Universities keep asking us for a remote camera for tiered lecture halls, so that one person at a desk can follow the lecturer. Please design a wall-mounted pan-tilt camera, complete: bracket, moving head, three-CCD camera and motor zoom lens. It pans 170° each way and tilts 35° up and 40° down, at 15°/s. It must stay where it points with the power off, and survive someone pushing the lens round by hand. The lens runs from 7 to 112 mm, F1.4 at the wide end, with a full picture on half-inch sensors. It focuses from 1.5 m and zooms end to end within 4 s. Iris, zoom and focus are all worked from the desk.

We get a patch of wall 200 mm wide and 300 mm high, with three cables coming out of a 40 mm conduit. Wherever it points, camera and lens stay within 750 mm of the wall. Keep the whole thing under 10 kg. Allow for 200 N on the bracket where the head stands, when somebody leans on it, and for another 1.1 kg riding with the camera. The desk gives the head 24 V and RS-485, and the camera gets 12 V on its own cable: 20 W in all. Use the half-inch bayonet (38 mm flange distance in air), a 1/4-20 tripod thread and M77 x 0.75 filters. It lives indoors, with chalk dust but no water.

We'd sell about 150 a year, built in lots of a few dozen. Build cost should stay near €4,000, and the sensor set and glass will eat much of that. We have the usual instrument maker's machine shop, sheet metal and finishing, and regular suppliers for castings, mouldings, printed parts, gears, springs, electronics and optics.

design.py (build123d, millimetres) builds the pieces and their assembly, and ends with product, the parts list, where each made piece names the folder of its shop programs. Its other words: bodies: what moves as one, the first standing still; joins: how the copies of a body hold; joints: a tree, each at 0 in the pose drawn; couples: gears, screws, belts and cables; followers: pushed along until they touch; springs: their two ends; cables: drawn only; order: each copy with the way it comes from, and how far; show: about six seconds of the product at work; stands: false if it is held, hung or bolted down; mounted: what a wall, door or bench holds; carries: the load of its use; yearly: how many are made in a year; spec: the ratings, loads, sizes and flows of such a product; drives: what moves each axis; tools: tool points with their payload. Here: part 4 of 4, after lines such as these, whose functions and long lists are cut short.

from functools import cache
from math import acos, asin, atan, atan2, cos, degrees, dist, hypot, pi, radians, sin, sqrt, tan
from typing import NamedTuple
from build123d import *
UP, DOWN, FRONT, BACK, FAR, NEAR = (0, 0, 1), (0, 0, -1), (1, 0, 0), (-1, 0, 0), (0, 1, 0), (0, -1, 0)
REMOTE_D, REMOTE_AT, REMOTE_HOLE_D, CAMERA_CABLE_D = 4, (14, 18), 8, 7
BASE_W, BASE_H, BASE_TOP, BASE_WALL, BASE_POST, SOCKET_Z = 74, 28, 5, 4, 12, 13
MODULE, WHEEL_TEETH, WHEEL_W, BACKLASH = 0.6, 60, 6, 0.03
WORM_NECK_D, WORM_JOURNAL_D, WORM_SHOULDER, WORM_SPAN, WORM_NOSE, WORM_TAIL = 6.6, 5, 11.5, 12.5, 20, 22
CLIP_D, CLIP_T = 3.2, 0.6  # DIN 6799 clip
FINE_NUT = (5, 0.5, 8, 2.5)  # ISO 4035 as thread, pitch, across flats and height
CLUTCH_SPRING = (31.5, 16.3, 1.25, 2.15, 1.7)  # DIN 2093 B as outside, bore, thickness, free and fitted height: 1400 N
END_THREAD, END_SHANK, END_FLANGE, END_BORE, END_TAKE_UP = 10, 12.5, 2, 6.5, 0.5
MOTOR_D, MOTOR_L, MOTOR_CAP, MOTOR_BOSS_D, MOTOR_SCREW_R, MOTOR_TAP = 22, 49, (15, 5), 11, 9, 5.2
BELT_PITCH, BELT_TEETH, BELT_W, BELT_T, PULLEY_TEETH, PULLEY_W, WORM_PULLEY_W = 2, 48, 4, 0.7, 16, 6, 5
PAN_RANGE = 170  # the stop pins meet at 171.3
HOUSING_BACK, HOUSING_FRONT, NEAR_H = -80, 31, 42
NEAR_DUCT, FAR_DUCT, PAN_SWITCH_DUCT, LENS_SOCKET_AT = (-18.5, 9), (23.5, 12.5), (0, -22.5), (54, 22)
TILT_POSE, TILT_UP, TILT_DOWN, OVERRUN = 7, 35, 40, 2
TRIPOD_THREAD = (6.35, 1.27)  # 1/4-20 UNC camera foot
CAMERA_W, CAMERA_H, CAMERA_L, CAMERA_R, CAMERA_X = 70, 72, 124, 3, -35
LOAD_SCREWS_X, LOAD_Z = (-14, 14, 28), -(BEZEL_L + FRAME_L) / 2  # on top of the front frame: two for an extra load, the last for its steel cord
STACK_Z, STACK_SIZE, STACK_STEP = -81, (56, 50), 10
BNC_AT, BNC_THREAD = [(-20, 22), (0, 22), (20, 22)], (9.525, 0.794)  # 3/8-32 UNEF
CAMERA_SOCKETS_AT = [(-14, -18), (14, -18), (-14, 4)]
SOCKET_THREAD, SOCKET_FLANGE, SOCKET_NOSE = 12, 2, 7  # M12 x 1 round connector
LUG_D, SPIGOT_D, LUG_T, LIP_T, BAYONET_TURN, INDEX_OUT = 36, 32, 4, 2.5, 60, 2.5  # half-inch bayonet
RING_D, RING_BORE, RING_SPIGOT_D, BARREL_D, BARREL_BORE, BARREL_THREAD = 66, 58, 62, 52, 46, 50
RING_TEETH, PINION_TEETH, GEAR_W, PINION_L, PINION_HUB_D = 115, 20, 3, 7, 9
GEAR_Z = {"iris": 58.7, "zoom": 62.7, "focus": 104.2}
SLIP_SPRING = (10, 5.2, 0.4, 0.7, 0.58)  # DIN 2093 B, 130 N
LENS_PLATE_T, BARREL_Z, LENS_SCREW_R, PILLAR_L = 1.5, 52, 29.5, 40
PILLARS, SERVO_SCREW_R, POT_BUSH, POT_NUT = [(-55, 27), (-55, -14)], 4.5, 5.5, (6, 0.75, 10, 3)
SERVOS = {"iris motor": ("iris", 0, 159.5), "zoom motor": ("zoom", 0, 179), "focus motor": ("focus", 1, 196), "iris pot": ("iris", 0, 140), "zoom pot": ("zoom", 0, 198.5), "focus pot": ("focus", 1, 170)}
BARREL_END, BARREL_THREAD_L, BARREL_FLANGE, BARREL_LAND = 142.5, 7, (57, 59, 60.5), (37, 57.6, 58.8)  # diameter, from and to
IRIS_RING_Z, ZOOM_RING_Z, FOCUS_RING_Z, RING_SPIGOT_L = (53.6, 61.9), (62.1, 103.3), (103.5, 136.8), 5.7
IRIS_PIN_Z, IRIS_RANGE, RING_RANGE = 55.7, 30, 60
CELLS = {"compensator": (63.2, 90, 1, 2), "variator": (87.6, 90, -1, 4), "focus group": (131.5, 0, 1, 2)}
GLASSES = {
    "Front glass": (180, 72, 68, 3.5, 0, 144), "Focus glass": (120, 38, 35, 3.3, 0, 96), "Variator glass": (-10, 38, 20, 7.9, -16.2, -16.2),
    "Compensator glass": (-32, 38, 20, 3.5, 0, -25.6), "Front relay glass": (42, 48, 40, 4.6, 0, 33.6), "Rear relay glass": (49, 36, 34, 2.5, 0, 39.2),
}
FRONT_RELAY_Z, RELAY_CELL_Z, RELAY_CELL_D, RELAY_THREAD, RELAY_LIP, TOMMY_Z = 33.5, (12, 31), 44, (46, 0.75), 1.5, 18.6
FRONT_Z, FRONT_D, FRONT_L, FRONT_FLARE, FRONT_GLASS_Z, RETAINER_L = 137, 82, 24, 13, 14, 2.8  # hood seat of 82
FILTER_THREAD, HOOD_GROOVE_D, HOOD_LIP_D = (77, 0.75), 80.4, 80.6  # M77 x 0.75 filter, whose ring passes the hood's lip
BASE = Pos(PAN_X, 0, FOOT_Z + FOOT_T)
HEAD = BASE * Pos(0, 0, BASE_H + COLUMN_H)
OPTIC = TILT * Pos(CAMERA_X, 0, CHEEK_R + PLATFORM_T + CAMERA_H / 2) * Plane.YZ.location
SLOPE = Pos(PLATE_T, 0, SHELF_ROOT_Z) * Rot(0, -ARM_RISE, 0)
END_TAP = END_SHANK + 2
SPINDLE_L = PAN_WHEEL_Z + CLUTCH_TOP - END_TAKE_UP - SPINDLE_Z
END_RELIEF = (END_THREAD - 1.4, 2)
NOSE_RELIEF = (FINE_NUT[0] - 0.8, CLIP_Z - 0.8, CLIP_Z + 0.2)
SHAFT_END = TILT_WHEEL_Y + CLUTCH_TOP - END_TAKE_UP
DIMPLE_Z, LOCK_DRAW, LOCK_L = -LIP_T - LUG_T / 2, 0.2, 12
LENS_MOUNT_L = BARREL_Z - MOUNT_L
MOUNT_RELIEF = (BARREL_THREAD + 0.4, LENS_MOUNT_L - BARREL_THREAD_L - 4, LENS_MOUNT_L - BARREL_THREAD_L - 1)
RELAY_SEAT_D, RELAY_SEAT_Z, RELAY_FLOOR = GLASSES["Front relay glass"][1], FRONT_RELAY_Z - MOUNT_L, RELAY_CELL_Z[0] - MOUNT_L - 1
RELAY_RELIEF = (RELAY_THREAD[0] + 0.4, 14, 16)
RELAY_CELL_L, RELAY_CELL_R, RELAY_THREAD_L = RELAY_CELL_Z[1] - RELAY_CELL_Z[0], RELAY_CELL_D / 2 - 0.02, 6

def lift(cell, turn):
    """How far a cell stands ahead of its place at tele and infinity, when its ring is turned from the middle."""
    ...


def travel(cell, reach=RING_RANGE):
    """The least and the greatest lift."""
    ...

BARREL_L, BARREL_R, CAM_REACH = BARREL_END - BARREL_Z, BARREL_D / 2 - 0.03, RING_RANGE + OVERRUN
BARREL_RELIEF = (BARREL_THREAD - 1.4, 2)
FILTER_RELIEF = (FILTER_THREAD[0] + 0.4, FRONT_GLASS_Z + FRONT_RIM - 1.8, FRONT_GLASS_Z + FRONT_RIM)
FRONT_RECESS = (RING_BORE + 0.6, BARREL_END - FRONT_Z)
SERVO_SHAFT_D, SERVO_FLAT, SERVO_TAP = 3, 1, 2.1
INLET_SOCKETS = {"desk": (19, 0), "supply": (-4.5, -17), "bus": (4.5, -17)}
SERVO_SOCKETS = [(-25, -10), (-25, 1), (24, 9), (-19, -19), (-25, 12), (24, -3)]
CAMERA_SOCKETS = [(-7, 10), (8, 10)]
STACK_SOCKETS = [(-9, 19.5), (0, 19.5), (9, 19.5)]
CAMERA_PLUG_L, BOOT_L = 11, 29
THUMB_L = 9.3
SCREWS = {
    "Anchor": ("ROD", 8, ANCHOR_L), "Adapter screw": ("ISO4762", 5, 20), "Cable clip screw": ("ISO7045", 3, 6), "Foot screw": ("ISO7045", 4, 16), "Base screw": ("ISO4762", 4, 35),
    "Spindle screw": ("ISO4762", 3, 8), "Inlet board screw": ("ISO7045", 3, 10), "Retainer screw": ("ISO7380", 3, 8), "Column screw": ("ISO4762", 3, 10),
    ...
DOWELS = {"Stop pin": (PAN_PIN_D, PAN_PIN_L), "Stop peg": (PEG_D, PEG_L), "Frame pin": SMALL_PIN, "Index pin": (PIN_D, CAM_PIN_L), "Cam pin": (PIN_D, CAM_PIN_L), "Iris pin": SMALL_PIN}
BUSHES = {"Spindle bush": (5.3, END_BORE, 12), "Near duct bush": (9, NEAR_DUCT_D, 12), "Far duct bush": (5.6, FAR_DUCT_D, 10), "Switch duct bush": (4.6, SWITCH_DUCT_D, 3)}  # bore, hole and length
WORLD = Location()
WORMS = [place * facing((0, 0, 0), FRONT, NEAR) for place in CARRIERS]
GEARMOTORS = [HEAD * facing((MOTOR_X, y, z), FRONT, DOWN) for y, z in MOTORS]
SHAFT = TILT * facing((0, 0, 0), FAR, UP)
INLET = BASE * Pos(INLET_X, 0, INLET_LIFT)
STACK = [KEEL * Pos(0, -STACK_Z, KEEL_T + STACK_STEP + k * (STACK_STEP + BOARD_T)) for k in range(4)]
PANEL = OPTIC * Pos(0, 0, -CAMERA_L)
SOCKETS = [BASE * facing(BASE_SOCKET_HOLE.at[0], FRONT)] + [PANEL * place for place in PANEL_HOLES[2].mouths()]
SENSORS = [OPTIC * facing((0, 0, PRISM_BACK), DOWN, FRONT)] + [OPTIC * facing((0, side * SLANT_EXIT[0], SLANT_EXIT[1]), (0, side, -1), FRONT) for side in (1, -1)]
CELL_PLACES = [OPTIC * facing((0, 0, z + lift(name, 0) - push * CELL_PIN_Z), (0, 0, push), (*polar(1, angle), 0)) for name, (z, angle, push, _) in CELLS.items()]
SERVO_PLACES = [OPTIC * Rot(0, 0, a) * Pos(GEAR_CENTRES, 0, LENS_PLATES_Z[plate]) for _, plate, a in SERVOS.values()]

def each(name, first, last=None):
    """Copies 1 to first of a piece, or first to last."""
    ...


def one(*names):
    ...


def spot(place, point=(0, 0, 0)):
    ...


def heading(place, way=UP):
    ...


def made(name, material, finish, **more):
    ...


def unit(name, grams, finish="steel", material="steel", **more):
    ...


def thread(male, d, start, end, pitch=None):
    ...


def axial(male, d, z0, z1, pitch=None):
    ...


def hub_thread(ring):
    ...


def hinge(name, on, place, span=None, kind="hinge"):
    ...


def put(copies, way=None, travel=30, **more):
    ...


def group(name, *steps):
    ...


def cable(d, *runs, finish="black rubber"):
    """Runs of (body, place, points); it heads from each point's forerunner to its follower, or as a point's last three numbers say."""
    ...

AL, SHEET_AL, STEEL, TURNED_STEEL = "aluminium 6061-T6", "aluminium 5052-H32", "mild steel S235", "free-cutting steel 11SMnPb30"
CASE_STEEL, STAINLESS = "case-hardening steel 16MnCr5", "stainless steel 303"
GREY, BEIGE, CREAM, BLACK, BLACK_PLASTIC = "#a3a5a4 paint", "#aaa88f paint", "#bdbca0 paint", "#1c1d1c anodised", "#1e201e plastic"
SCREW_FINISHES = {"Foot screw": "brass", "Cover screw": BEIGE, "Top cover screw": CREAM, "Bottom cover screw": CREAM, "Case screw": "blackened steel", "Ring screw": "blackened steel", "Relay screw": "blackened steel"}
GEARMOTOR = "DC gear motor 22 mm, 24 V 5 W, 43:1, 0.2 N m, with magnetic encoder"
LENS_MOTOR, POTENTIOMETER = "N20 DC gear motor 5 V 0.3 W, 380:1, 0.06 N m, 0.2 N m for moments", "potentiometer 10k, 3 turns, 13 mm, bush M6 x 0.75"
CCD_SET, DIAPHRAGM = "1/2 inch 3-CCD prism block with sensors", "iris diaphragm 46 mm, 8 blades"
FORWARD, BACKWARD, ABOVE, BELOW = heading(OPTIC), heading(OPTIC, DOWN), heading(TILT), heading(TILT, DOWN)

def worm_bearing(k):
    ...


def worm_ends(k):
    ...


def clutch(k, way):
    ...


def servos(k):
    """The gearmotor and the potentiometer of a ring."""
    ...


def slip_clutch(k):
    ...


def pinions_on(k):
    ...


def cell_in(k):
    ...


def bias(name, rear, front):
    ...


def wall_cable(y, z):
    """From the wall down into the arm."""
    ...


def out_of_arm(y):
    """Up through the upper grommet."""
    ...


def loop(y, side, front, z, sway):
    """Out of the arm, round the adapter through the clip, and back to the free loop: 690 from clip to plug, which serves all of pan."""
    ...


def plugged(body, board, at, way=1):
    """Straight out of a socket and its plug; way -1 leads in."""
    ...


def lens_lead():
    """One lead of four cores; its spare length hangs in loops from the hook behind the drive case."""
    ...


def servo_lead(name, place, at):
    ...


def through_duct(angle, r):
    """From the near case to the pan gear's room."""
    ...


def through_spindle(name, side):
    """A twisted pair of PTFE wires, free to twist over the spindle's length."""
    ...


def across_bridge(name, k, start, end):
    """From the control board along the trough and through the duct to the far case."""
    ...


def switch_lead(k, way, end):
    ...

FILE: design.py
CELL_GLASSES = ["Compensator glass-1", "Variator glass-1", "Focus glass-1"]
GLASS_GRAMS = {"Front glass": 95, "Focus glass": 18, "Variator glass": 32, "Compensator glass": 15, "Front relay glass": 47, "Rear relay glass": 18}

product = {
    "name": "Pan-tilt lecture hall camera",
    "yearly": 150,
    "pieces": {
        **made("Wall plate", STEEL, GREY), **made("Arm", STEEL, GREY), **made("Shelf", STEEL, GREY), **made("Brace", STEEL, GREY), **made("Guard", "ABS", "#d2d1b6 plastic"),
        **made("Adapter", AL, "#45443a paint"), **made("Foot", AL, BEIGE), **made("Base", AL, BEIGE), **made("Column", AL, BEIGE), **made("Tilt housing", AL, BEIGE),
        **made("Near cover", SHEET_AL, BEIGE), **made("Far cover", SHEET_AL, BEIGE), **made("Bridge lid", SHEET_AL, BEIGE), **made("Cheek", AL, BEIGE), **made("Platform", AL, BEIGE),
        **made("Spindle", "steel C45", "blackened steel", threads=[axial(False, END_THREAD, SPINDLE_L, SPINDLE_L - END_TAP, 1)]),
        **made("Tilt shaft", "steel C45", "blackened steel", threads=[axial(False, END_THREAD, SHAFT_END, SHAFT_END - END_TAP, 1)]),
        **made("End screw", "steel C45", "blackened steel", threads=[axial(True, END_THREAD, -END_RELIEF[1], -END_SHANK, 1)]),
        **made("Inner spacer", TURNED_STEEL, "blackened steel"), **made("Outer spacer", AL, "aluminium"), **made("Vane collar", "brass C360", "brass"), **made("Coupling", "brass C360", "brass"),
        **made("Bearing retainer", "steel DC01", "zinc steel"), **made("Pan vane", "steel DC01", "zinc steel"), **made("Tilt vane", "steel DC01", "zinc steel"),
        **made("Motor plate", "steel DC01", "zinc steel"), **made("Clutch plate", "spring steel", "steel"), **made("Mesh shim", "brass C260", "brass"),
        **made("Worm", CASE_STEEL, "steel", threads=[axial(True, FINE_NUT[0], NOSE_RELIEF[2], WORM_NOSE, FINE_NUT[1])]),
        **made("Worm wheel", "phosphor bronze", "bronze"), **made("Worm carrier", AL, "aluminium"), **made("Tilt carrier", AL, "aluminium"),
        **made("Front frame", AL, CREAM), **made("Rear panel", AL, CREAM), **made("Keel", AL, "aluminium"), **made("Top cover", "steel DC01", CREAM), **made("Bottom cover", "steel DC01", CREAM),
        **made("Mount ring", AL, BLACK), **made("Lens mount", AL, BLACK, threads=[axial(False, BARREL_THREAD, LENS_MOUNT_L, MOUNT_RELIEF[2], 1), axial(False, RELAY_THREAD[0], RELAY_SEAT_Z, RELAY_RELIEF[2], RELAY_THREAD[1])]),
        **made("Relay cell", AL, BLACK, threads=[axial(True, RELAY_THREAD[0], RELAY_CELL_L, RELAY_CELL_L - RELAY_THREAD_L, RELAY_THREAD[1])]),
        **made("Glass retainer", AL, BLACK, threads=[axial(True, FILTER_THREAD[0], 0, RETAINER_L, FILTER_THREAD[1])]),
        **made("Barrel", AL, BLACK, threads=[axial(True, BARREL_THREAD, -BARREL_RELIEF[1], -BARREL_THREAD_L, 1), axial(True, BARREL_THREAD, BARREL_L + BARREL_RELIEF[1], BARREL_L + BARREL_THREAD_L, 1)]),
        **made("Front barrel", AL, BLACK, threads=[axial(False, BARREL_THREAD, FRONT_RECESS[1], FRONT_RECESS[1] + BARREL_THREAD_L, 1), axial(False, FILTER_THREAD[0], FRONT_L, FILTER_RELIEF[2], FILTER_THREAD[1])]),
        **made("Iris ring", AL, BLACK), **made("Zoom ring", AL, BLACK), **made("Focus ring", AL, BLACK), **made("Zoom cam", AL, BLACK), **made("Focus cam", AL, BLACK), **made("Lens cell", AL, BLACK),
        **made("Compensator spring", "spring steel", "blackened steel"), **made("Variator spring", "spring steel", "blackened steel"),
        **made("Lens plate", "steel DC01", "blackened steel"), **made("Focus plate", SHEET_AL, BLACK), **made("Pinion", "brass C360", "brass"), **made("Slip pinion", "brass C360", "brass"),
        **made("Iris hub", STAINLESS, "steel", threads=hub_thread("iris")), **made("Pinion hub", STAINLESS, "steel", threads=hub_thread("zoom")),
        **made("Drive case", "PA12", BLACK_PLASTIC), **made("Hood", "PA12", BLACK_PLASTIC),
        **made("Inlet board", "FR4", "green"), **made("Control board", "FR4", "green"), **made("Lens board", "FR4", "green"), **made("Camera power board", "FR4", "green"),
        **{name: {"bought": f"{standard} {'' if standard == 'TAPPING' else 'M'}{d:g}x{length:g}", "finish": SCREW_FINISHES.get(name, "zinc steel")} for name, (standard, d, length) in SCREWS.items()},
        "Anchor washer": {"bought": "ISO7089 M8"}, "Anchor nut": {"bought": "ISO4032 M8"}, "Clinch nut": {"bought": "CLINCH M5"}, "Hood insert": {"bought": "INSERT M3x4"}, "Worm clip": {"bought": f"DIN6799 {CLIP_D}"},
        "Motor plate nut": {"bought": "CLINCH M3"}, **{name: {"bought": f"ISO4035 M{size[0]}x{size[1]}"} for name, size in (("Worm nut", FINE_NUT), ("Slip nut", FINE_NUT), ("Potentiometer nut", POT_NUT))},
        "Lock screw": unit(f"cone point set screw ISO 4027 M3 x {LOCK_L}", 0.5, "blackened steel", threads=[axial(True, 3, 0, 1 - LOCK_L)]),
        **{name: {"bought": f"ISO2338 {d}x{length}"} for name, (d, length) in DOWELS.items()},
        "Pan bearing inner": {"bought": "BEARING 6002"}, "Pan bearing outer": {"bought": "BEARING 6002"},
        **{f"{name} bearing {ring}": unit(f"flanged ball bearing {code}", grams * share) for name, code, grams in (("Worm", "F695ZZ", 2.6), ("Far", "F6802ZZ", 8), ("Near", "F6800ZZ", 6)) for ring, share in (("inner", 0.25), ("outer", 0.75))},
        **{name: unit("disc spring DIN 2093 {} {} x {} x {}, free height {}".format(row, *size[:4]), grams, "blackened steel", "spring steel") for name, row, size, grams in (("Disc spring", "B", CLUTCH_SPRING, 5.6), ("Slip spring", "B", SLIP_SPRING, 0.18))},
        "Shim": unit("shim washer DIN 988 15 x 21 x 2", 2.7),
        "Grommet": unit("oval cable grommet 54 x 28", 3, "black rubber", "rubber"),
        **{name: unit(f"nylon snap bush {bore} x {hole} x {length}", 0.3, "white plastic", "PA6") for name, (bore, hole, length) in BUSHES.items()},
        "Lead grommet": unit("rubber grommet for a 3.4 cable, hole 5, wall 2", 0.1, "black rubber", "rubber"),
        "Remote grommet": unit("rubber grommet for a 4 cable, hole 8, wall 2", 0.2, "black rubber", "rubber"), "Cable clip": unit("nylon P-clip 11 x 7", 0.5, "black plastic", "PA6"),
        "Cable tie": unit("nylon cable tie 2.5 wide", 0.1, "white plastic", "PA6"), "Lead tie": unit("nylon cable tie 2.5 wide, short", 0.05, "white plastic", "PA6"),
        "Inlet board spacer": unit("nylon spacer 3.2 x 6 x 3", 0.1, "white plastic", "PA6"), "Control board spacer": unit("nylon spacer 2.7 x 5 x 1.5", 0.03, "white plastic", "PA6"),
        "Gearmotor": unit(GEARMOTOR, 78, threads=[thread(False, 2, (0, y, 0), (0, y, -MOTOR_TAP)) for y in (-MOTOR_SCREW_R, MOTOR_SCREW_R)]), "Gearmotor shaft": unit(GEARMOTOR, 2),
        "Pulley": unit("flanged timing pulley GT2, 16 teeth, D bore 4", 1.2, "aluminium", "aluminium"), "Worm pulley": unit("plain timing pulley GT2, 16 teeth, D bore 4", 0.8, "aluminium", "aluminium"),
        "Belt": unit(f"timing belt GT2 {BELT_TEETH * BELT_PITCH} x {BELT_W}", 0.5, "black rubber", "rubber"),
        "Limit switch": unit("slotted optical limit switch 5 V", 0.5, "black plastic", "PC"),
        "Round socket": unit("round panel socket M12, 12 pins", 7, "nickel", "brass", threads=[axial(True, SOCKET_THREAD, 0, -4, 1), axial(True, SOCKET_THREAD, SOCKET_FLANGE, SOCKET_FLANGE + SOCKET_NOSE, 1)]),
        "Round plug": unit("round cable plug M12, 12 pins", 18, "nickel", "brass", threads=[axial(False, SOCKET_THREAD, 0, SOCKET_NOSE + 0.5, 1)]),
        "Camera plug": unit("camera cable plug M12 with boot", 14, "nickel", "brass", threads=[axial(False, SOCKET_THREAD, 0, SOCKET_NOSE + 0.5, 1)]), "Plug boot": unit("camera cable plug M12 with boot", 4, "black plastic", "PVC"),
        "Socket cap": unit("dust cap M12", 3, "nickel", "brass", threads=[axial(False, SOCKET_THREAD, 0, SOCKET_NOSE + 0.5, 1)]),
        "Lens socket": unit("round panel socket M8, 4 pins", 3, "nickel", "brass", threads=[axial(True, 8, 0, -4, 1), axial(True, 8, 1, 5.5, 1)]),
        "Lens plug": unit("angled cable plug M8, 4 pins", 5, "#2c3328 plastic", "PA6", threads=[axial(False, 8, 0, 5, 1)]),
        "BNC socket": unit("BNC panel socket 75 ohm", 5, "nickel", "brass", threads=[axial(True, BNC_THREAD[0], 0, -4, BNC_THREAD[1])]),
        "Camera screw": unit("camera screw 1/4-20 UNC x 1/2", 5, threads=[axial(True, TRIPOD_THREAD[0], 0, -12.7, TRIPOD_THREAD[1])]),
        "Prism block": unit(CCD_SET, 75, "#4d6f78 plastic", "glass"), "Image sensor": unit(CCD_SET, 3, "#6b5a3a plastic", "glass"),
        "Signal board": unit("video signal board of the 3-CCD set, 2 W", 18, "green plastic", "FR4"),
        "Infrared filter": unit("infrared cut filter glass 26 mm", 4, "clear", "glass"),
        **{name: unit("hex spacer M3 x 10, male and female", 2, "brass", "brass", threads=[axial(True, 3, 0, -6), axial(False, 3, STACK_STEP, STACK_STEP - 7)]) for name in ("Stack spacer", "Case spacer")},
        "Pillar": unit(f"hex spacer M3 x {PILLAR_L}, female", 8, "brass", "brass", threads=[axial(False, 3, 0, 7), axial(False, 3, PILLAR_L, PILLAR_L - 7)]),
        **{name: unit(f"coated lens group, glass {d} mm, focal length {focal} mm", GLASS_GRAMS[name], "clear", "glass") for name, (focal, d, *_) in GLASSES.items()},
        "Diaphragm body": unit(DIAPHRAGM, 8, BLACK, "aluminium"), "Diaphragm ring": unit(DIAPHRAGM, 12, BLACK, "aluminium"),
        "Lens motor": unit(LENS_MOTOR, 10, threads=[thread(False, 1.6, (0, y, 0), (0, y, -SERVO_TAP)) for y in (-SERVO_SCREW_R, SERVO_SCREW_R)]),
        "Potentiometer": unit(POTENTIOMETER, 6, "blue plastic", threads=[axial(True, POT_NUT[0], 0, POT_BUSH, POT_NUT[1])]),
        "Lens motor shaft": unit(LENS_MOTOR, 1), "Potentiometer shaft": unit(POTENTIOMETER, 1),
        "Thumb screw": unit("knurled thumb screw M3", 2, "blackened steel", threads=[axial(True, 3, 0, -THUMB_L)]),
    },
    "bodies": {
        "frame": one("Wall plate"),
        "pan": [
            *one("Column", "Outer spacer", "Bearing retainer", "Tilt housing", "Motor plate", "Belt", "Bridge lid", "Control board", "Near cover", "Far cover", "Lens socket", "Lens plug", "Far bearing outer", "Near bearing outer"),
            *one("Near duct bush", "Far duct bush", "Switch duct bush"), "Stop pin-2", *each("Pan bearing outer", 2), *each("Retainer screw", 3), *each("Limit switch", 4), *each("Switch screw", 8), *each("Column screw", 3), *each("Stop peg", 2),
            *one("Worm carrier", "Tilt carrier"), *each("Mesh shim", 2), *each("Pan carrier screw", 2), *each("Tilt carrier screw", 2), *each("Worm bearing outer", 4), *each("Motor plate screw", 2), *each("Motor plate nut", 2),
            *each("Gearmotor", 2), *each("Motor screw", 4), *each("Lid screw", 2), *each("Control board spacer", 4), *each("Control board screw", 4), *each("Cover screw", 8),
        ],
        "pan worm": [*one("Worm", "Worm pulley", "Worm clip", "Worm nut"), *each("Worm bearing inner", 2)],
        "pan motor": one("Gearmotor shaft", "Pulley"),
        "tilt worm": ["Worm-2", "Worm clip-2", "Worm nut-2", "Gearmotor shaft-2", "Coupling-1", *each("Coupling screw", 2), *each("Worm bearing inner", 3, 4)],
        "tilt": [
            *one("Tilt shaft", "Far bearing inner", "Near bearing inner", "Shim", "Vane collar", "Tilt vane", "Vane screw", "Platform", "Camera screw", "Keel", "Front frame", "Rear panel", "Top cover", "Bottom cover"),
            *one("Camera plug", "Plug boot", "Socket cap", "Prism block", "Infrared filter", "Camera power board", "Mount ring", "Lock screw", "Lens mount", "Rear relay glass", "Front relay glass", "Barrel", "Diaphragm body"),
            *one("Index pin", "Relay cell", "Relay screw", "Compensator spring", "Lens plate", "Focus plate", "Lead grommet", "Lead tie", "Front barrel", "Front glass", "Glass retainer", "Drive case", "Lens board"),
            *one("Hood", "Hood insert", "Thumb screw"), "Worm wheel-2", "Disc spring-2", *each("Clutch plate", 3, 4), "End screw-2", "Round plug-2",
            *each("Cheek", 2), *each("Platform screw", 2), *each("Clamp screw", 2), *each("Steady screw", 2), *each("Keel front screw", 4), *each("Keel rear screw", 2), *each("Top cover screw", 6),
            *each("Bottom cover screw", 2), *each("BNC socket", 3), *each("Round socket", 2, 4), *each("Image sensor", 3), *each("Prism screw", 2), *each("Frame pin", 2), *each("Stack spacer", 16), *each("Signal board", 3),
            *each("Stack screw", 4), *each("Mount screw", 4), *each("Lens plate screw", 3), *each("Pillar", 2), *each("Pillar screw", 2), *each("Case spacer", 2), *each("Lens motor", 3),
            *each("Potentiometer", 3), *each("Potentiometer nut", 3), *each("Servo screw", 6), *each("Case screw", 2), *each("Lens board screw", 4),
        ],
        "iris": one("Iris ring", "Iris pin", "Diaphragm ring"),
        "zoom": one("Zoom ring", "Zoom cam", "Ring screw"),
        "focus": [*one("Focus ring", "Focus cam"), "Ring screw-2"],
        **{name: [f"Lens cell-{k}", CELL_GLASSES[k - 1], *each("Cam pin", 2 * k - 1, 2 * k), *one("Variator spring") * (name == "variator")] for k, name in enumerate(CELLS, 1)},
        **{name: [f"Pinion screw-{k}", *([f"Lens motor shaft-{k}", *slip_clutch(k)] if k < 4 else [f"Potentiometer shaft-{k - 3}", f"Pinion-{k - 3}"])] for k, name in enumerate(SERVOS, 1)},
    },
    "joins": [
        # MIG fillets and stitches
        *[[*one(a, b), "weld"] for a, b in (("Arm", "Wall plate"), ("Shelf", "Arm"), ("Brace", "Wall plate"), ("Brace", "Shelf"))],
        ["Guard-1", "Arm-1", "glue"],  # adhesive tape
        *[[copy, "Shelf-1", "press"] for copy in each("Clinch nut", 4)], *[[copy, "Motor plate-1", "press"] for copy in each("Motor plate nut", 2)],
        ["Hood insert-1", "Hood-1", "press"],  # the insert is melted in
        ["Stop pin-1", "Base-1", "press"], ["Stop pin-2", "Column-1", "press"], *[[peg, "Tilt housing-1", "press"] for peg in each("Stop peg", 2)],
        *[[f"Worm bearing outer-{n}", "Worm carrier-1" if n < 3 else "Tilt carrier-1", "press"] for n in range(1, 5)],
        ["Far bearing outer-1", "Tilt housing-1", "press"], ["Near bearing outer-1", "Tilt housing-1", "press"],
        ["Worm pulley-1", "Worm-1", "glue"], ["Pulley-1", "Gearmotor shaft-1", "glue"],  # retaining compound
        ["Spindle bush-1", "End screw-1", "press"], *[[name, "Tilt housing-1", "press"] for name in one("Near duct bush", "Far duct bush", "Switch duct bush")],  # held by barbs
        *[[copy, "Tilt shaft-1", "clamp"] for copy in each("Cheek", 2)],
        *[[copy, "Front frame-1", "press"] for copy in each("Frame pin", 2)], ["Index pin-1", "Lens mount-1", "press"],
        *[[f"Cam pin-{n}", f"Lens cell-{(n + 1) // 2}", "press"] for n in range(1, 7)], ["Iris pin-1", "Iris ring-1", "press"],
        # Optical cement; the front glass is held by its retainer
        *[[copy, f"Lens cell-{k}", "glue"] for k, copy in enumerate(CELL_GLASSES, 1)],
        *[[*one(a, b), "glue"] for a, b in (("Rear relay glass", "Relay cell"), ("Front relay glass", "Lens mount"), ("Infrared filter", "Front frame"), ("Diaphragm body", "Barrel"))],
    ],
    "joints": [
        hinge("pan", "frame", HEAD, [-PAN_RANGE, PAN_RANGE]),
        hinge("tilt", "pan", SHAFT, [-TILT_UP - TILT_POSE, TILT_DOWN - TILT_POSE]),
        hinge("pan worm", "pan", WORMS[0]), hinge("pan motor", "pan", GEARMOTORS[0]), hinge("tilt worm", "pan", WORMS[1]),
        hinge("iris", "tilt", OPTIC * Pos(0, 0, IRIS_PIN_Z), [-IRIS_RANGE, IRIS_RANGE]),
        *[hinge(name, "tilt", OPTIC * Pos(0, 0, sum(span) / 2), [-RING_RANGE, RING_RANGE]) for name, span in (("zoom", ZOOM_RING_Z), ("focus", FOCUS_RING_Z))],
        *[hinge(name, "tilt", OPTIC * Pos(0, 0, z + lift(name, 0)), [round(end - lift(name, 0), 2) for end in travel(name, CAM_REACH)], "slide") for name, (z, *_) in CELLS.items()],
        *[hinge(name, "tilt", place) for name, place in zip(SERVOS, SERVO_PLACES)],
    ],
    "couples": [
        {"follows": "pan worm", "drive": "pan", "ratio": -WHEEL_TEETH, "between": ["Worm-1", "Worm wheel-1"]},
        {"follows": "pan motor", "drive": "pan worm", "between": ["Pulley-1", "Worm pulley-1"], "belt": "Belt-1"},
        {"follows": "tilt worm", "drive": "tilt", "ratio": -WHEEL_TEETH, "between": ["Worm-2", "Worm wheel-2"]},
        *[{"follows": name, "drive": ring, "ratio": -RING_TEETH / PINION_TEETH, "between": [f"Slip pinion-{k}" if k < 4 else f"Pinion-{k - 3}", f"{ring.title()} ring-1"]} for k, (name, (ring, *_)) in enumerate(SERVOS.items(), 1)],
    ],
    "followers": [{"joint": name, "between": [f"Cam pin-{2 * k - 1}", f"{ring} cam-1"], "toward": CELLS[name][2]} for k, (name, ring) in enumerate(zip(CELLS, ("Zoom", "Zoom", "Focus")), 1)],
    "springs": [bias("Compensator spring", "tilt", "compensator"), bias("Variator spring", "variator", "focus group")],
    # Head: 0.2 N m x 60 x 0.3 through the worm, which locks itself; mesh and clutch run in one EP grease, and 1400 N x 0.11 on two faces at 12 mm slip at 3.7 N m
    # Rings: 0.06 N m x 115 / 20 x 0.85, and 0.44 N m when the pinion slips; the steep end of the zoom cam asks 0.3 for a moment
    "drives": [
        {"joint": "pan", "by": one("Gearmotor", "Gearmotor shaft"), "rated": 2.6, "peak": 3.5, "speed": 15},
        {"joint": "tilt", "by": ["Gearmotor-2", "Gearmotor shaft-2"], "rated": 2.8, "peak": 3.5, "speed": 15},
        *[{"joint": ring, "by": [f"Lens motor-{k}", f"Lens motor shaft-{k}"], "rated": 0.28, "peak": 0.4, "speed": 35} for k, ring in enumerate(GEAR_Z, 1)],
    ],
    # The front frame takes 1.1 kg more on top, its centre up to 50 above the camera; the filter thread takes a filter
    "tools": [
        {"on": "Front frame-1", "at": spot(OPTIC, (0, CAMERA_H / 2 + 50, LOAD_Z)), "payload_kg": 1.1},
        {"on": "Front barrel-1", "at": spot(OPTIC, (0, 0, FRONT_Z + FRONT_L)), "payload_kg": 0.08},
    ],
    # 24 V 1 A and RS-485: desk, head cable, base socket, inlet board (fuse, diode, filter), two cables up the spindle, control board; the desk's stop switch cuts this rail and so all drives
    # 5 V 1 A: converter on the control board, for its logic, the encoders, the limit switches and the lens board
    # Pan and tilt gearmotors (0.35 A peak) with their encoders: one DRV8871 each on the control board, by the two cables across the bridge
    # Four limit switches: inputs of the control board, one lead each, gathered in one seven-way plug
    # Iris, zoom and focus motors (0.25 A peak) and their three potentiometers: DRV8837s and analogue inputs of the lens board, fed by the lens socket and one lead (5 V, ground, serial pair)
    # 12 V 0.7 A and video: camera cable, rear socket, camera power board, signal boards, sensors; the thin lead is the camera's RS-232 remote
    # The top signal board clocks the other two and takes their colours by two flat cables
    "cables": [
        cable(7, ("frame", WORLD, [*wall_cable(-7, 168), *out_of_arm(-7), (362, -52, 228), (410, -64, 227), (470, -64, 225.5), (515, -64, 225.5, *FRONT), (540, -58, 228), (555, -34, 238), (554, -8, 252), (539, 0, 256, *BACK)])),
        cable(CAMERA_CABLE_D, ("frame", WORLD, wall_cable(1, 165) + loop(1, 57, 528.3, 225.5, -2)), ("tilt", SOCKETS[1], [(0, 0, SOCKET_FLANGE + CAMERA_PLUG_L + BOOT_L, *DOWN)])),
        cable(
            REMOTE_D, ("frame", WORLD, [(-12, 12, 172, *FRONT), (2, 13, 170), (9, 16, 155)]), ("frame", SLOPE, [(*REMOTE_AT, z, *DOWN) for z in (10, -8)]),
            ("frame", WORLD, [(40, 16, 80), (120, 12, 102), (175, 9, 122), *loop(8, 51.5, 522.8, 225.5, 3)]), ("tilt", SOCKETS[2], [(0, 0, SOCKET_FLANGE + 36, *DOWN)]),
        ),
        lens_lead(),
        cable(3, ("frame", BASE, [(BASE_W / 2 - 7, 0, SOCKET_Z, *BACK), (19, 0, 15)]), plugged("frame", INLET, INLET_SOCKETS["desk"], -1), finish="grey rubber"),
        cable(1.6, *through_spindle("supply", -1), finish="red rubber"),
        cable(1.6, *through_spindle("bus", 1), finish="blue rubber"),
        across_bridge("pan", 0, [(-35, 6.5), (-24, 6)], [(18, 60, 14), (0, 63, 22), (-30, 63, 29), (-60, 62, 28.5), (-70, 59, 28), (-74.5, 57, 21)]),
        across_bridge("tilt", 1, [(-35, 31), (-25, 27), (-19, 16)], [(19, 59, 19), (0, 62, 30), (-30, 62, 35), (-60, 60, 35), (-70, 57, 37), (-75, 54, 44.5)]),
        across_bridge("lens", 2, [(-44, 28), (-31, 27.5), (-21, 26), (-16, 17)], [(22, 53, 15), (HOUSING_FRONT - 7, *LENS_SOCKET_AT)]),
        *[switch_lead(k, [(-24, -49, 8), *through_duct(215 + 30 * k, 3), (-13, -22, 5), (-5, -22.5, 5 + k), (2 * k - 1, -22.5, 2, *DOWN), (2 * k - 1, -22.5, -1.5, *DOWN)], (3, 2.5 - 5 * k, 6)) for k in (0, 1)],
        switch_lead(2, [(-24, -49, 16)], (4.5, 0, 5)),
        switch_lead(3, [(-22, -50, 5), (-4, -48, 4.5)], (3, -2.5, 6)),
        *[servo_lead(*lead) for lead in zip(SERVOS, SERVO_PLACES, SERVO_SOCKETS)],
        *[cable(2, ("tilt", PANEL, [(x, y, 7, *UP), (x, y + 9, 13), (x, 14, 13), (at[0], 29, 22)]), plugged("tilt", STACK[3], at, -1), finish="grey rubber") for (x, y), at in zip(CAMERA_SOCKETS_AT, CAMERA_SOCKETS)],

        *[cable(1.8, ("tilt", PANEL, [(x, y, 7, *UP), (x * 0.7, 15, 12)]), ("tilt", STACK[2], [(x / 4, 23, 3.2, *NEAR)]), finish="brown rubber") for x, y in BNC_AT],
        cable(1.8, ("tilt", PANEL, [(*CAMERA_SOCKETS_AT[2], 7, *UP), (-10, 6, 13)]), ("tilt", STACK[2], [(-6.5, 23, 3.2, *NEAR)]), finish="grey rubber"),
        *[cable(0.4, ("tilt", sensor, [(0, 0, 4.2, *UP)]), ("tilt", board, [(0, -26.5, 3.6), (0, -23, 3.2, *FAR)]), finish="orange rubber") for sensor, board in zip((SENSORS[2], SENSORS[0], SENSORS[1]), STACK)],
        *[cable(0.4, ("tilt", board, [(26 * side, 0, 3.2, side, 0, 0), (31 * side, 0, 8, *UP)]), ("tilt", STACK[2], [(26 * side, 0, 3.2, -side, 0, 0)]), finish="white rubber") for board, side in zip(STACK, (-1, 1))],
        *[cable(1.2, plugged("tilt", STACK[3], at), ("tilt", STACK[3], [(at[0] * 0.9, 24, 10.5), (at[0] * 0.7, 28, 4)]), ("tilt", board, [(at[0] / 2, 28, 7), (at[0] / 2, 23, 3.2, *NEAR)]), finish="red rubber") for at, board in zip(STACK_SOCKETS, STACK)],
    ],
    "order": [
        group("shelf", put("Shelf-1"), put(each("Clinch nut", 4), DOWN, 10)),
        group("bracket", put("Wall plate-1"), put("Arm-1", FRONT), put("@shelf", UP, 40), put("Brace-1", (0.4, 0, 1), 40), put([*each("Grommet", 2), "Remote grommet-1"], heading(SLOPE), 10), put("Guard-1", DOWN, 200)),
        group("foot", put("Adapter-1"), put("Foot-1", UP), put(each("Foot screw", 2), UP), put(each("Inlet board spacer", 4), UP), put("Inlet board-1", UP), put(each("Inlet board screw", 4), UP)),
        group(
            "column", put("Column-1"), put(["Pan bearing inner-2", "Pan bearing outer-2"], DOWN, 50), put("Outer spacer-1", DOWN, 40), put("Inner spacer-2", DOWN, 40), put("Inner spacer-1", DOWN, 40),
            put(one("Pan bearing inner", "Pan bearing outer"), DOWN), put("Bearing retainer-1", DOWN), put(each("Retainer screw", 3), DOWN), put("Stop pin-2", DOWN),
            put(each("Limit switch", 2), UP), put(each("Switch screw", 4), UP),
        ),
        group("housing", put("Tilt housing-1"), put("Near duct bush-1", NEAR), put("Switch duct bush-1", UP), put(each("Limit switch", 3, 4), NEAR), put(each("Switch screw", 5, 8), NEAR)),
        group("pan worm unit", put("Worm carrier-1"), put(worm_bearing(2), BACK, 15), put("Worm-1", FRONT, 45), *worm_ends(1), put("Worm pulley-1", BACK, 10)),
        group("pan motor unit", put("Motor plate-1"), put(each("Motor plate nut", 2), UP, 10), put(one("Gearmotor", "Gearmotor shaft"), BACK), put(each("Motor screw", 2), FRONT, 10), put("Pulley-1", FRONT, 10)),
        group("tilt motor", put(["Gearmotor-2", "Gearmotor shaft-2"]), put("Coupling-1", FRONT, 10), put("Coupling screw-1", DOWN, 6)),
        group(
            "tilt worm unit", put("Tilt carrier-1"), put(worm_bearing(4), path=[[-6, 0, 0], [0, 0, -20]]), put("Worm-2", FRONT, 45), *worm_ends(2),
            put("@tilt motor", BACK), put(each("Motor screw", 3, 4), FRONT, 10), put("Coupling screw-2", DOWN, 6),
        ),
        group("cradle", put("Platform-1"), put(each("Cheek", 2), BELOW), put(each("Platform screw", 2), ABOVE)),
        group(
            "head", put("Base-1"), put("Stop pin-1", UP), put("Spindle-1", DOWN, 110), put(each("Spindle screw", 4), DOWN, 40), put("Round socket-1", FRONT), put("@foot", DOWN), put(each("Base screw", 4), UP, 45),
            put("@column", UP, 80), put("Inner spacer-3", UP, 40), put("Pan vane-1", UP), put("Inner spacer-4", UP), put("@housing", UP), put(each("Column screw", 3), UP),
            # The belt is laid slack through its window; the worm's plain pulley slides into it, and the motor is then drawn back and screwed from below
            put("@pan motor unit", FAR), put("Belt-1", in_place="threaded"), put("@pan worm unit", path=[[4.7, 0, 0], [0, 0, 70]]), put("Mesh shim-1", UP), put(each("Pan carrier screw", 2), FAR, 45),
            put(each("Motor plate screw", 2), DOWN, 10), *clutch(1, UP), put("Spindle bush-1", UP), put(each("Stop peg", 2), FAR, 40), put("Far duct bush-1", FAR, 40), put("Lens socket-1", FRONT),
            put("@tilt worm unit", FAR), put("Mesh shim-2", FAR), put(each("Tilt carrier screw", 2), UP), put("Bridge lid-1", FRONT, 70), put(each("Lid screw", 2), UP),
            put("@cradle", UP, 60), put("Tilt shaft-1", FAR, 120), put(one("Far bearing inner", "Far bearing outer"), FAR), put(one("Near bearing inner", "Near bearing outer"), NEAR), put(each("Clamp screw", 2), ABOVE),
            put("Shim-1", FAR), *clutch(2, FAR), put("Vane collar-1", NEAR), put("Tilt vane-1", NEAR), put("Vane screw-1", NEAR),
            put(each("Control board spacer", 4), NEAR), put("Control board-1", NEAR), put(each("Control board screw", 4), NEAR),
            put("Near cover-1", NEAR), put(each("Cover screw", 5), NEAR), put("Far cover-1", FAR), put(each("Cover screw", 6, 8), FAR),
        ),
        *[group(f"cell {k}", put(f"Lens cell-{k}"), put(copy, heading(CELL_PLACES[k - 1]))) for k, copy in enumerate(CELL_GLASSES, 1)],
        group("relay", put("Relay cell-1"), put("Rear relay glass-1", FORWARD)),
        group("rear drives", put("Lens plate-1"), *servos(1), *servos(2), put(each("Pillar", 2), FORWARD), put(each("Pillar screw", 2), BACKWARD)),
        group("front drives", put("Focus plate-1"), *servos(3)),
        group(
            "barrel", put("Barrel-1"), put("Iris ring-1", BACKWARD), put(one("Diaphragm body", "Diaphragm ring"), BACKWARD), put("Iris pin-1", FAR),
            put("Compensator spring-1", FORWARD, 100), *cell_in(1), put("Zoom cam-1", FORWARD, 100), *cell_in(2), put("Variator spring-1", FORWARD, 60), *cell_in(3),
        ),
        group("front", put("Front barrel-1"), put("Front glass-1", FORWARD), put("Glass retainer-1", FORWARD)),
        group("case", put("Drive case-1"), put("Lead grommet-1", BELOW, 8), put("Lens board-1", FAR, 70), put(each("Lens board screw", 4), FAR)),
        group(
            "lens", put("Lens mount-1"), put("Index pin-1", BACKWARD), put("@relay", FORWARD, 50), put("Relay screw-1", FAR), put("Front relay glass-1", FORWARD),
            put("@rear drives", FORWARD), put(each("Lens plate screw", 3), FORWARD), put("@barrel", FORWARD, 60), *pinions_on(1), put("Zoom ring-1", FORWARD, 100), put("Ring screw-1", FAR), *pinions_on(2),
            put("@front drives", FORWARD, 90), put(each("Case spacer", 2), FORWARD), put("Focus cam-1", FORWARD), put("Focus ring-1", FORWARD, 50), put("Ring screw-2", BELOW), *pinions_on(3),
            put("@front", FORWARD), put("@case", NEAR, 70), put(each("Case screw", 2), FORWARD),
        ),
        group("rear panel", put("Rear panel-1"), put(each("BNC socket", 3), BACKWARD), put(each("Round socket", 2, 4), BACKWARD), put("Socket cap-1", BACKWARD)),
        group(
            "camera", put("Front frame-1"), put(each("Frame pin", 2), FORWARD), put([*one("Prism block"), *each("Image sensor", 3)], BACKWARD), put(each("Prism screw", 2), BACKWARD), put("Infrared filter-1", FORWARD),
            put("Keel-1", BACKWARD), put(each("Keel front screw", 4), FORWARD), put("Mount ring-1", FORWARD), put(each("Mount screw", 4), FORWARD),
            *[step for k, board in enumerate([*each("Signal board", 3), "Camera power board-1"]) for step in (put(each("Stack spacer", 4 * k + 1, 4 * k + 4), ABOVE), put(board, ABOVE))],
            put(each("Stack screw", 4), ABOVE), put("@rear panel", BACKWARD), put(each("Keel rear screw", 2), BACKWARD), put("Bottom cover-1", BELOW), put(each("Bottom cover screw", 2), BELOW),
            put("Top cover-1", ABOVE, 70), put(each("Top cover screw", 4), ABOVE), put("Top cover screw-5", FAR), put("Top cover screw-6", NEAR),
            put("@lens", FORWARD, turn={"at": spot(OPTIC), "axis": FORWARD, "angle": BAYONET_TURN}), put("Lock screw-1", ABOVE),
        ),
        group("hood", put("Hood-1"), put("Hood insert-1", ABOVE, 10)),
        put("@bracket"), put(each("Anchor", 4), FRONT, 70), put(each("Anchor washer", 4), FRONT), put(each("Anchor nut", 4), FRONT), put(each("Anchor nut", 5, 8), FRONT),
        put("@head", UP), put(each("Adapter screw", 4), UP, 120), put("Cable clip-1", FRONT), put("Cable clip screw-1", FRONT),
        put("@camera", ABOVE, 60), put("Camera screw-1", BELOW, 20), put(each("Steady screw", 2), BELOW, 20),
        put("@hood", FORWARD), put("Thumb screw-1", ABOVE), put(one("Round plug", "Lens plug"), FRONT), put(one("Camera plug", "Plug boot"), BACKWARD), put("Round plug-2", BACKWARD),
        put("Cable tie-1", in_place="tied"), put("Lead tie-1", in_place="tied"),
    ],
    "show": [
        {"move": {"pan": -70, "tilt": 18, "zoom": -45, "iris": 25}, "seconds": 1.6},
        {"move": {"zoom": 45, "focus": 40}, "seconds": 0.8},
        {"move": {"pan": 100, "tilt": 28, "focus": -35, "iris": -20}, "seconds": 2.2},
        {"move": {"pan": 30, "tilt": -25, "zoom": -20}, "seconds": 1.2},
        {"move": {"pan": 0, "tilt": 0, "zoom": 0, "focus": 0, "iris": 0}, "seconds": 0.9},
    ],
    "carries": [{"on": ["Adapter-1"], "newtons": 200}],
    "stands": False,
    # The anchors are bonded into the wall
    "mounted": ["Wall plate-1", *each("Anchor", 4)],
    "spec": {"grams": 8500, "volts": 24, "watts": 20, "mates": [["Keel-1", "1/4-20"], ["Front barrel-1", "M77x0.75"]]},
}
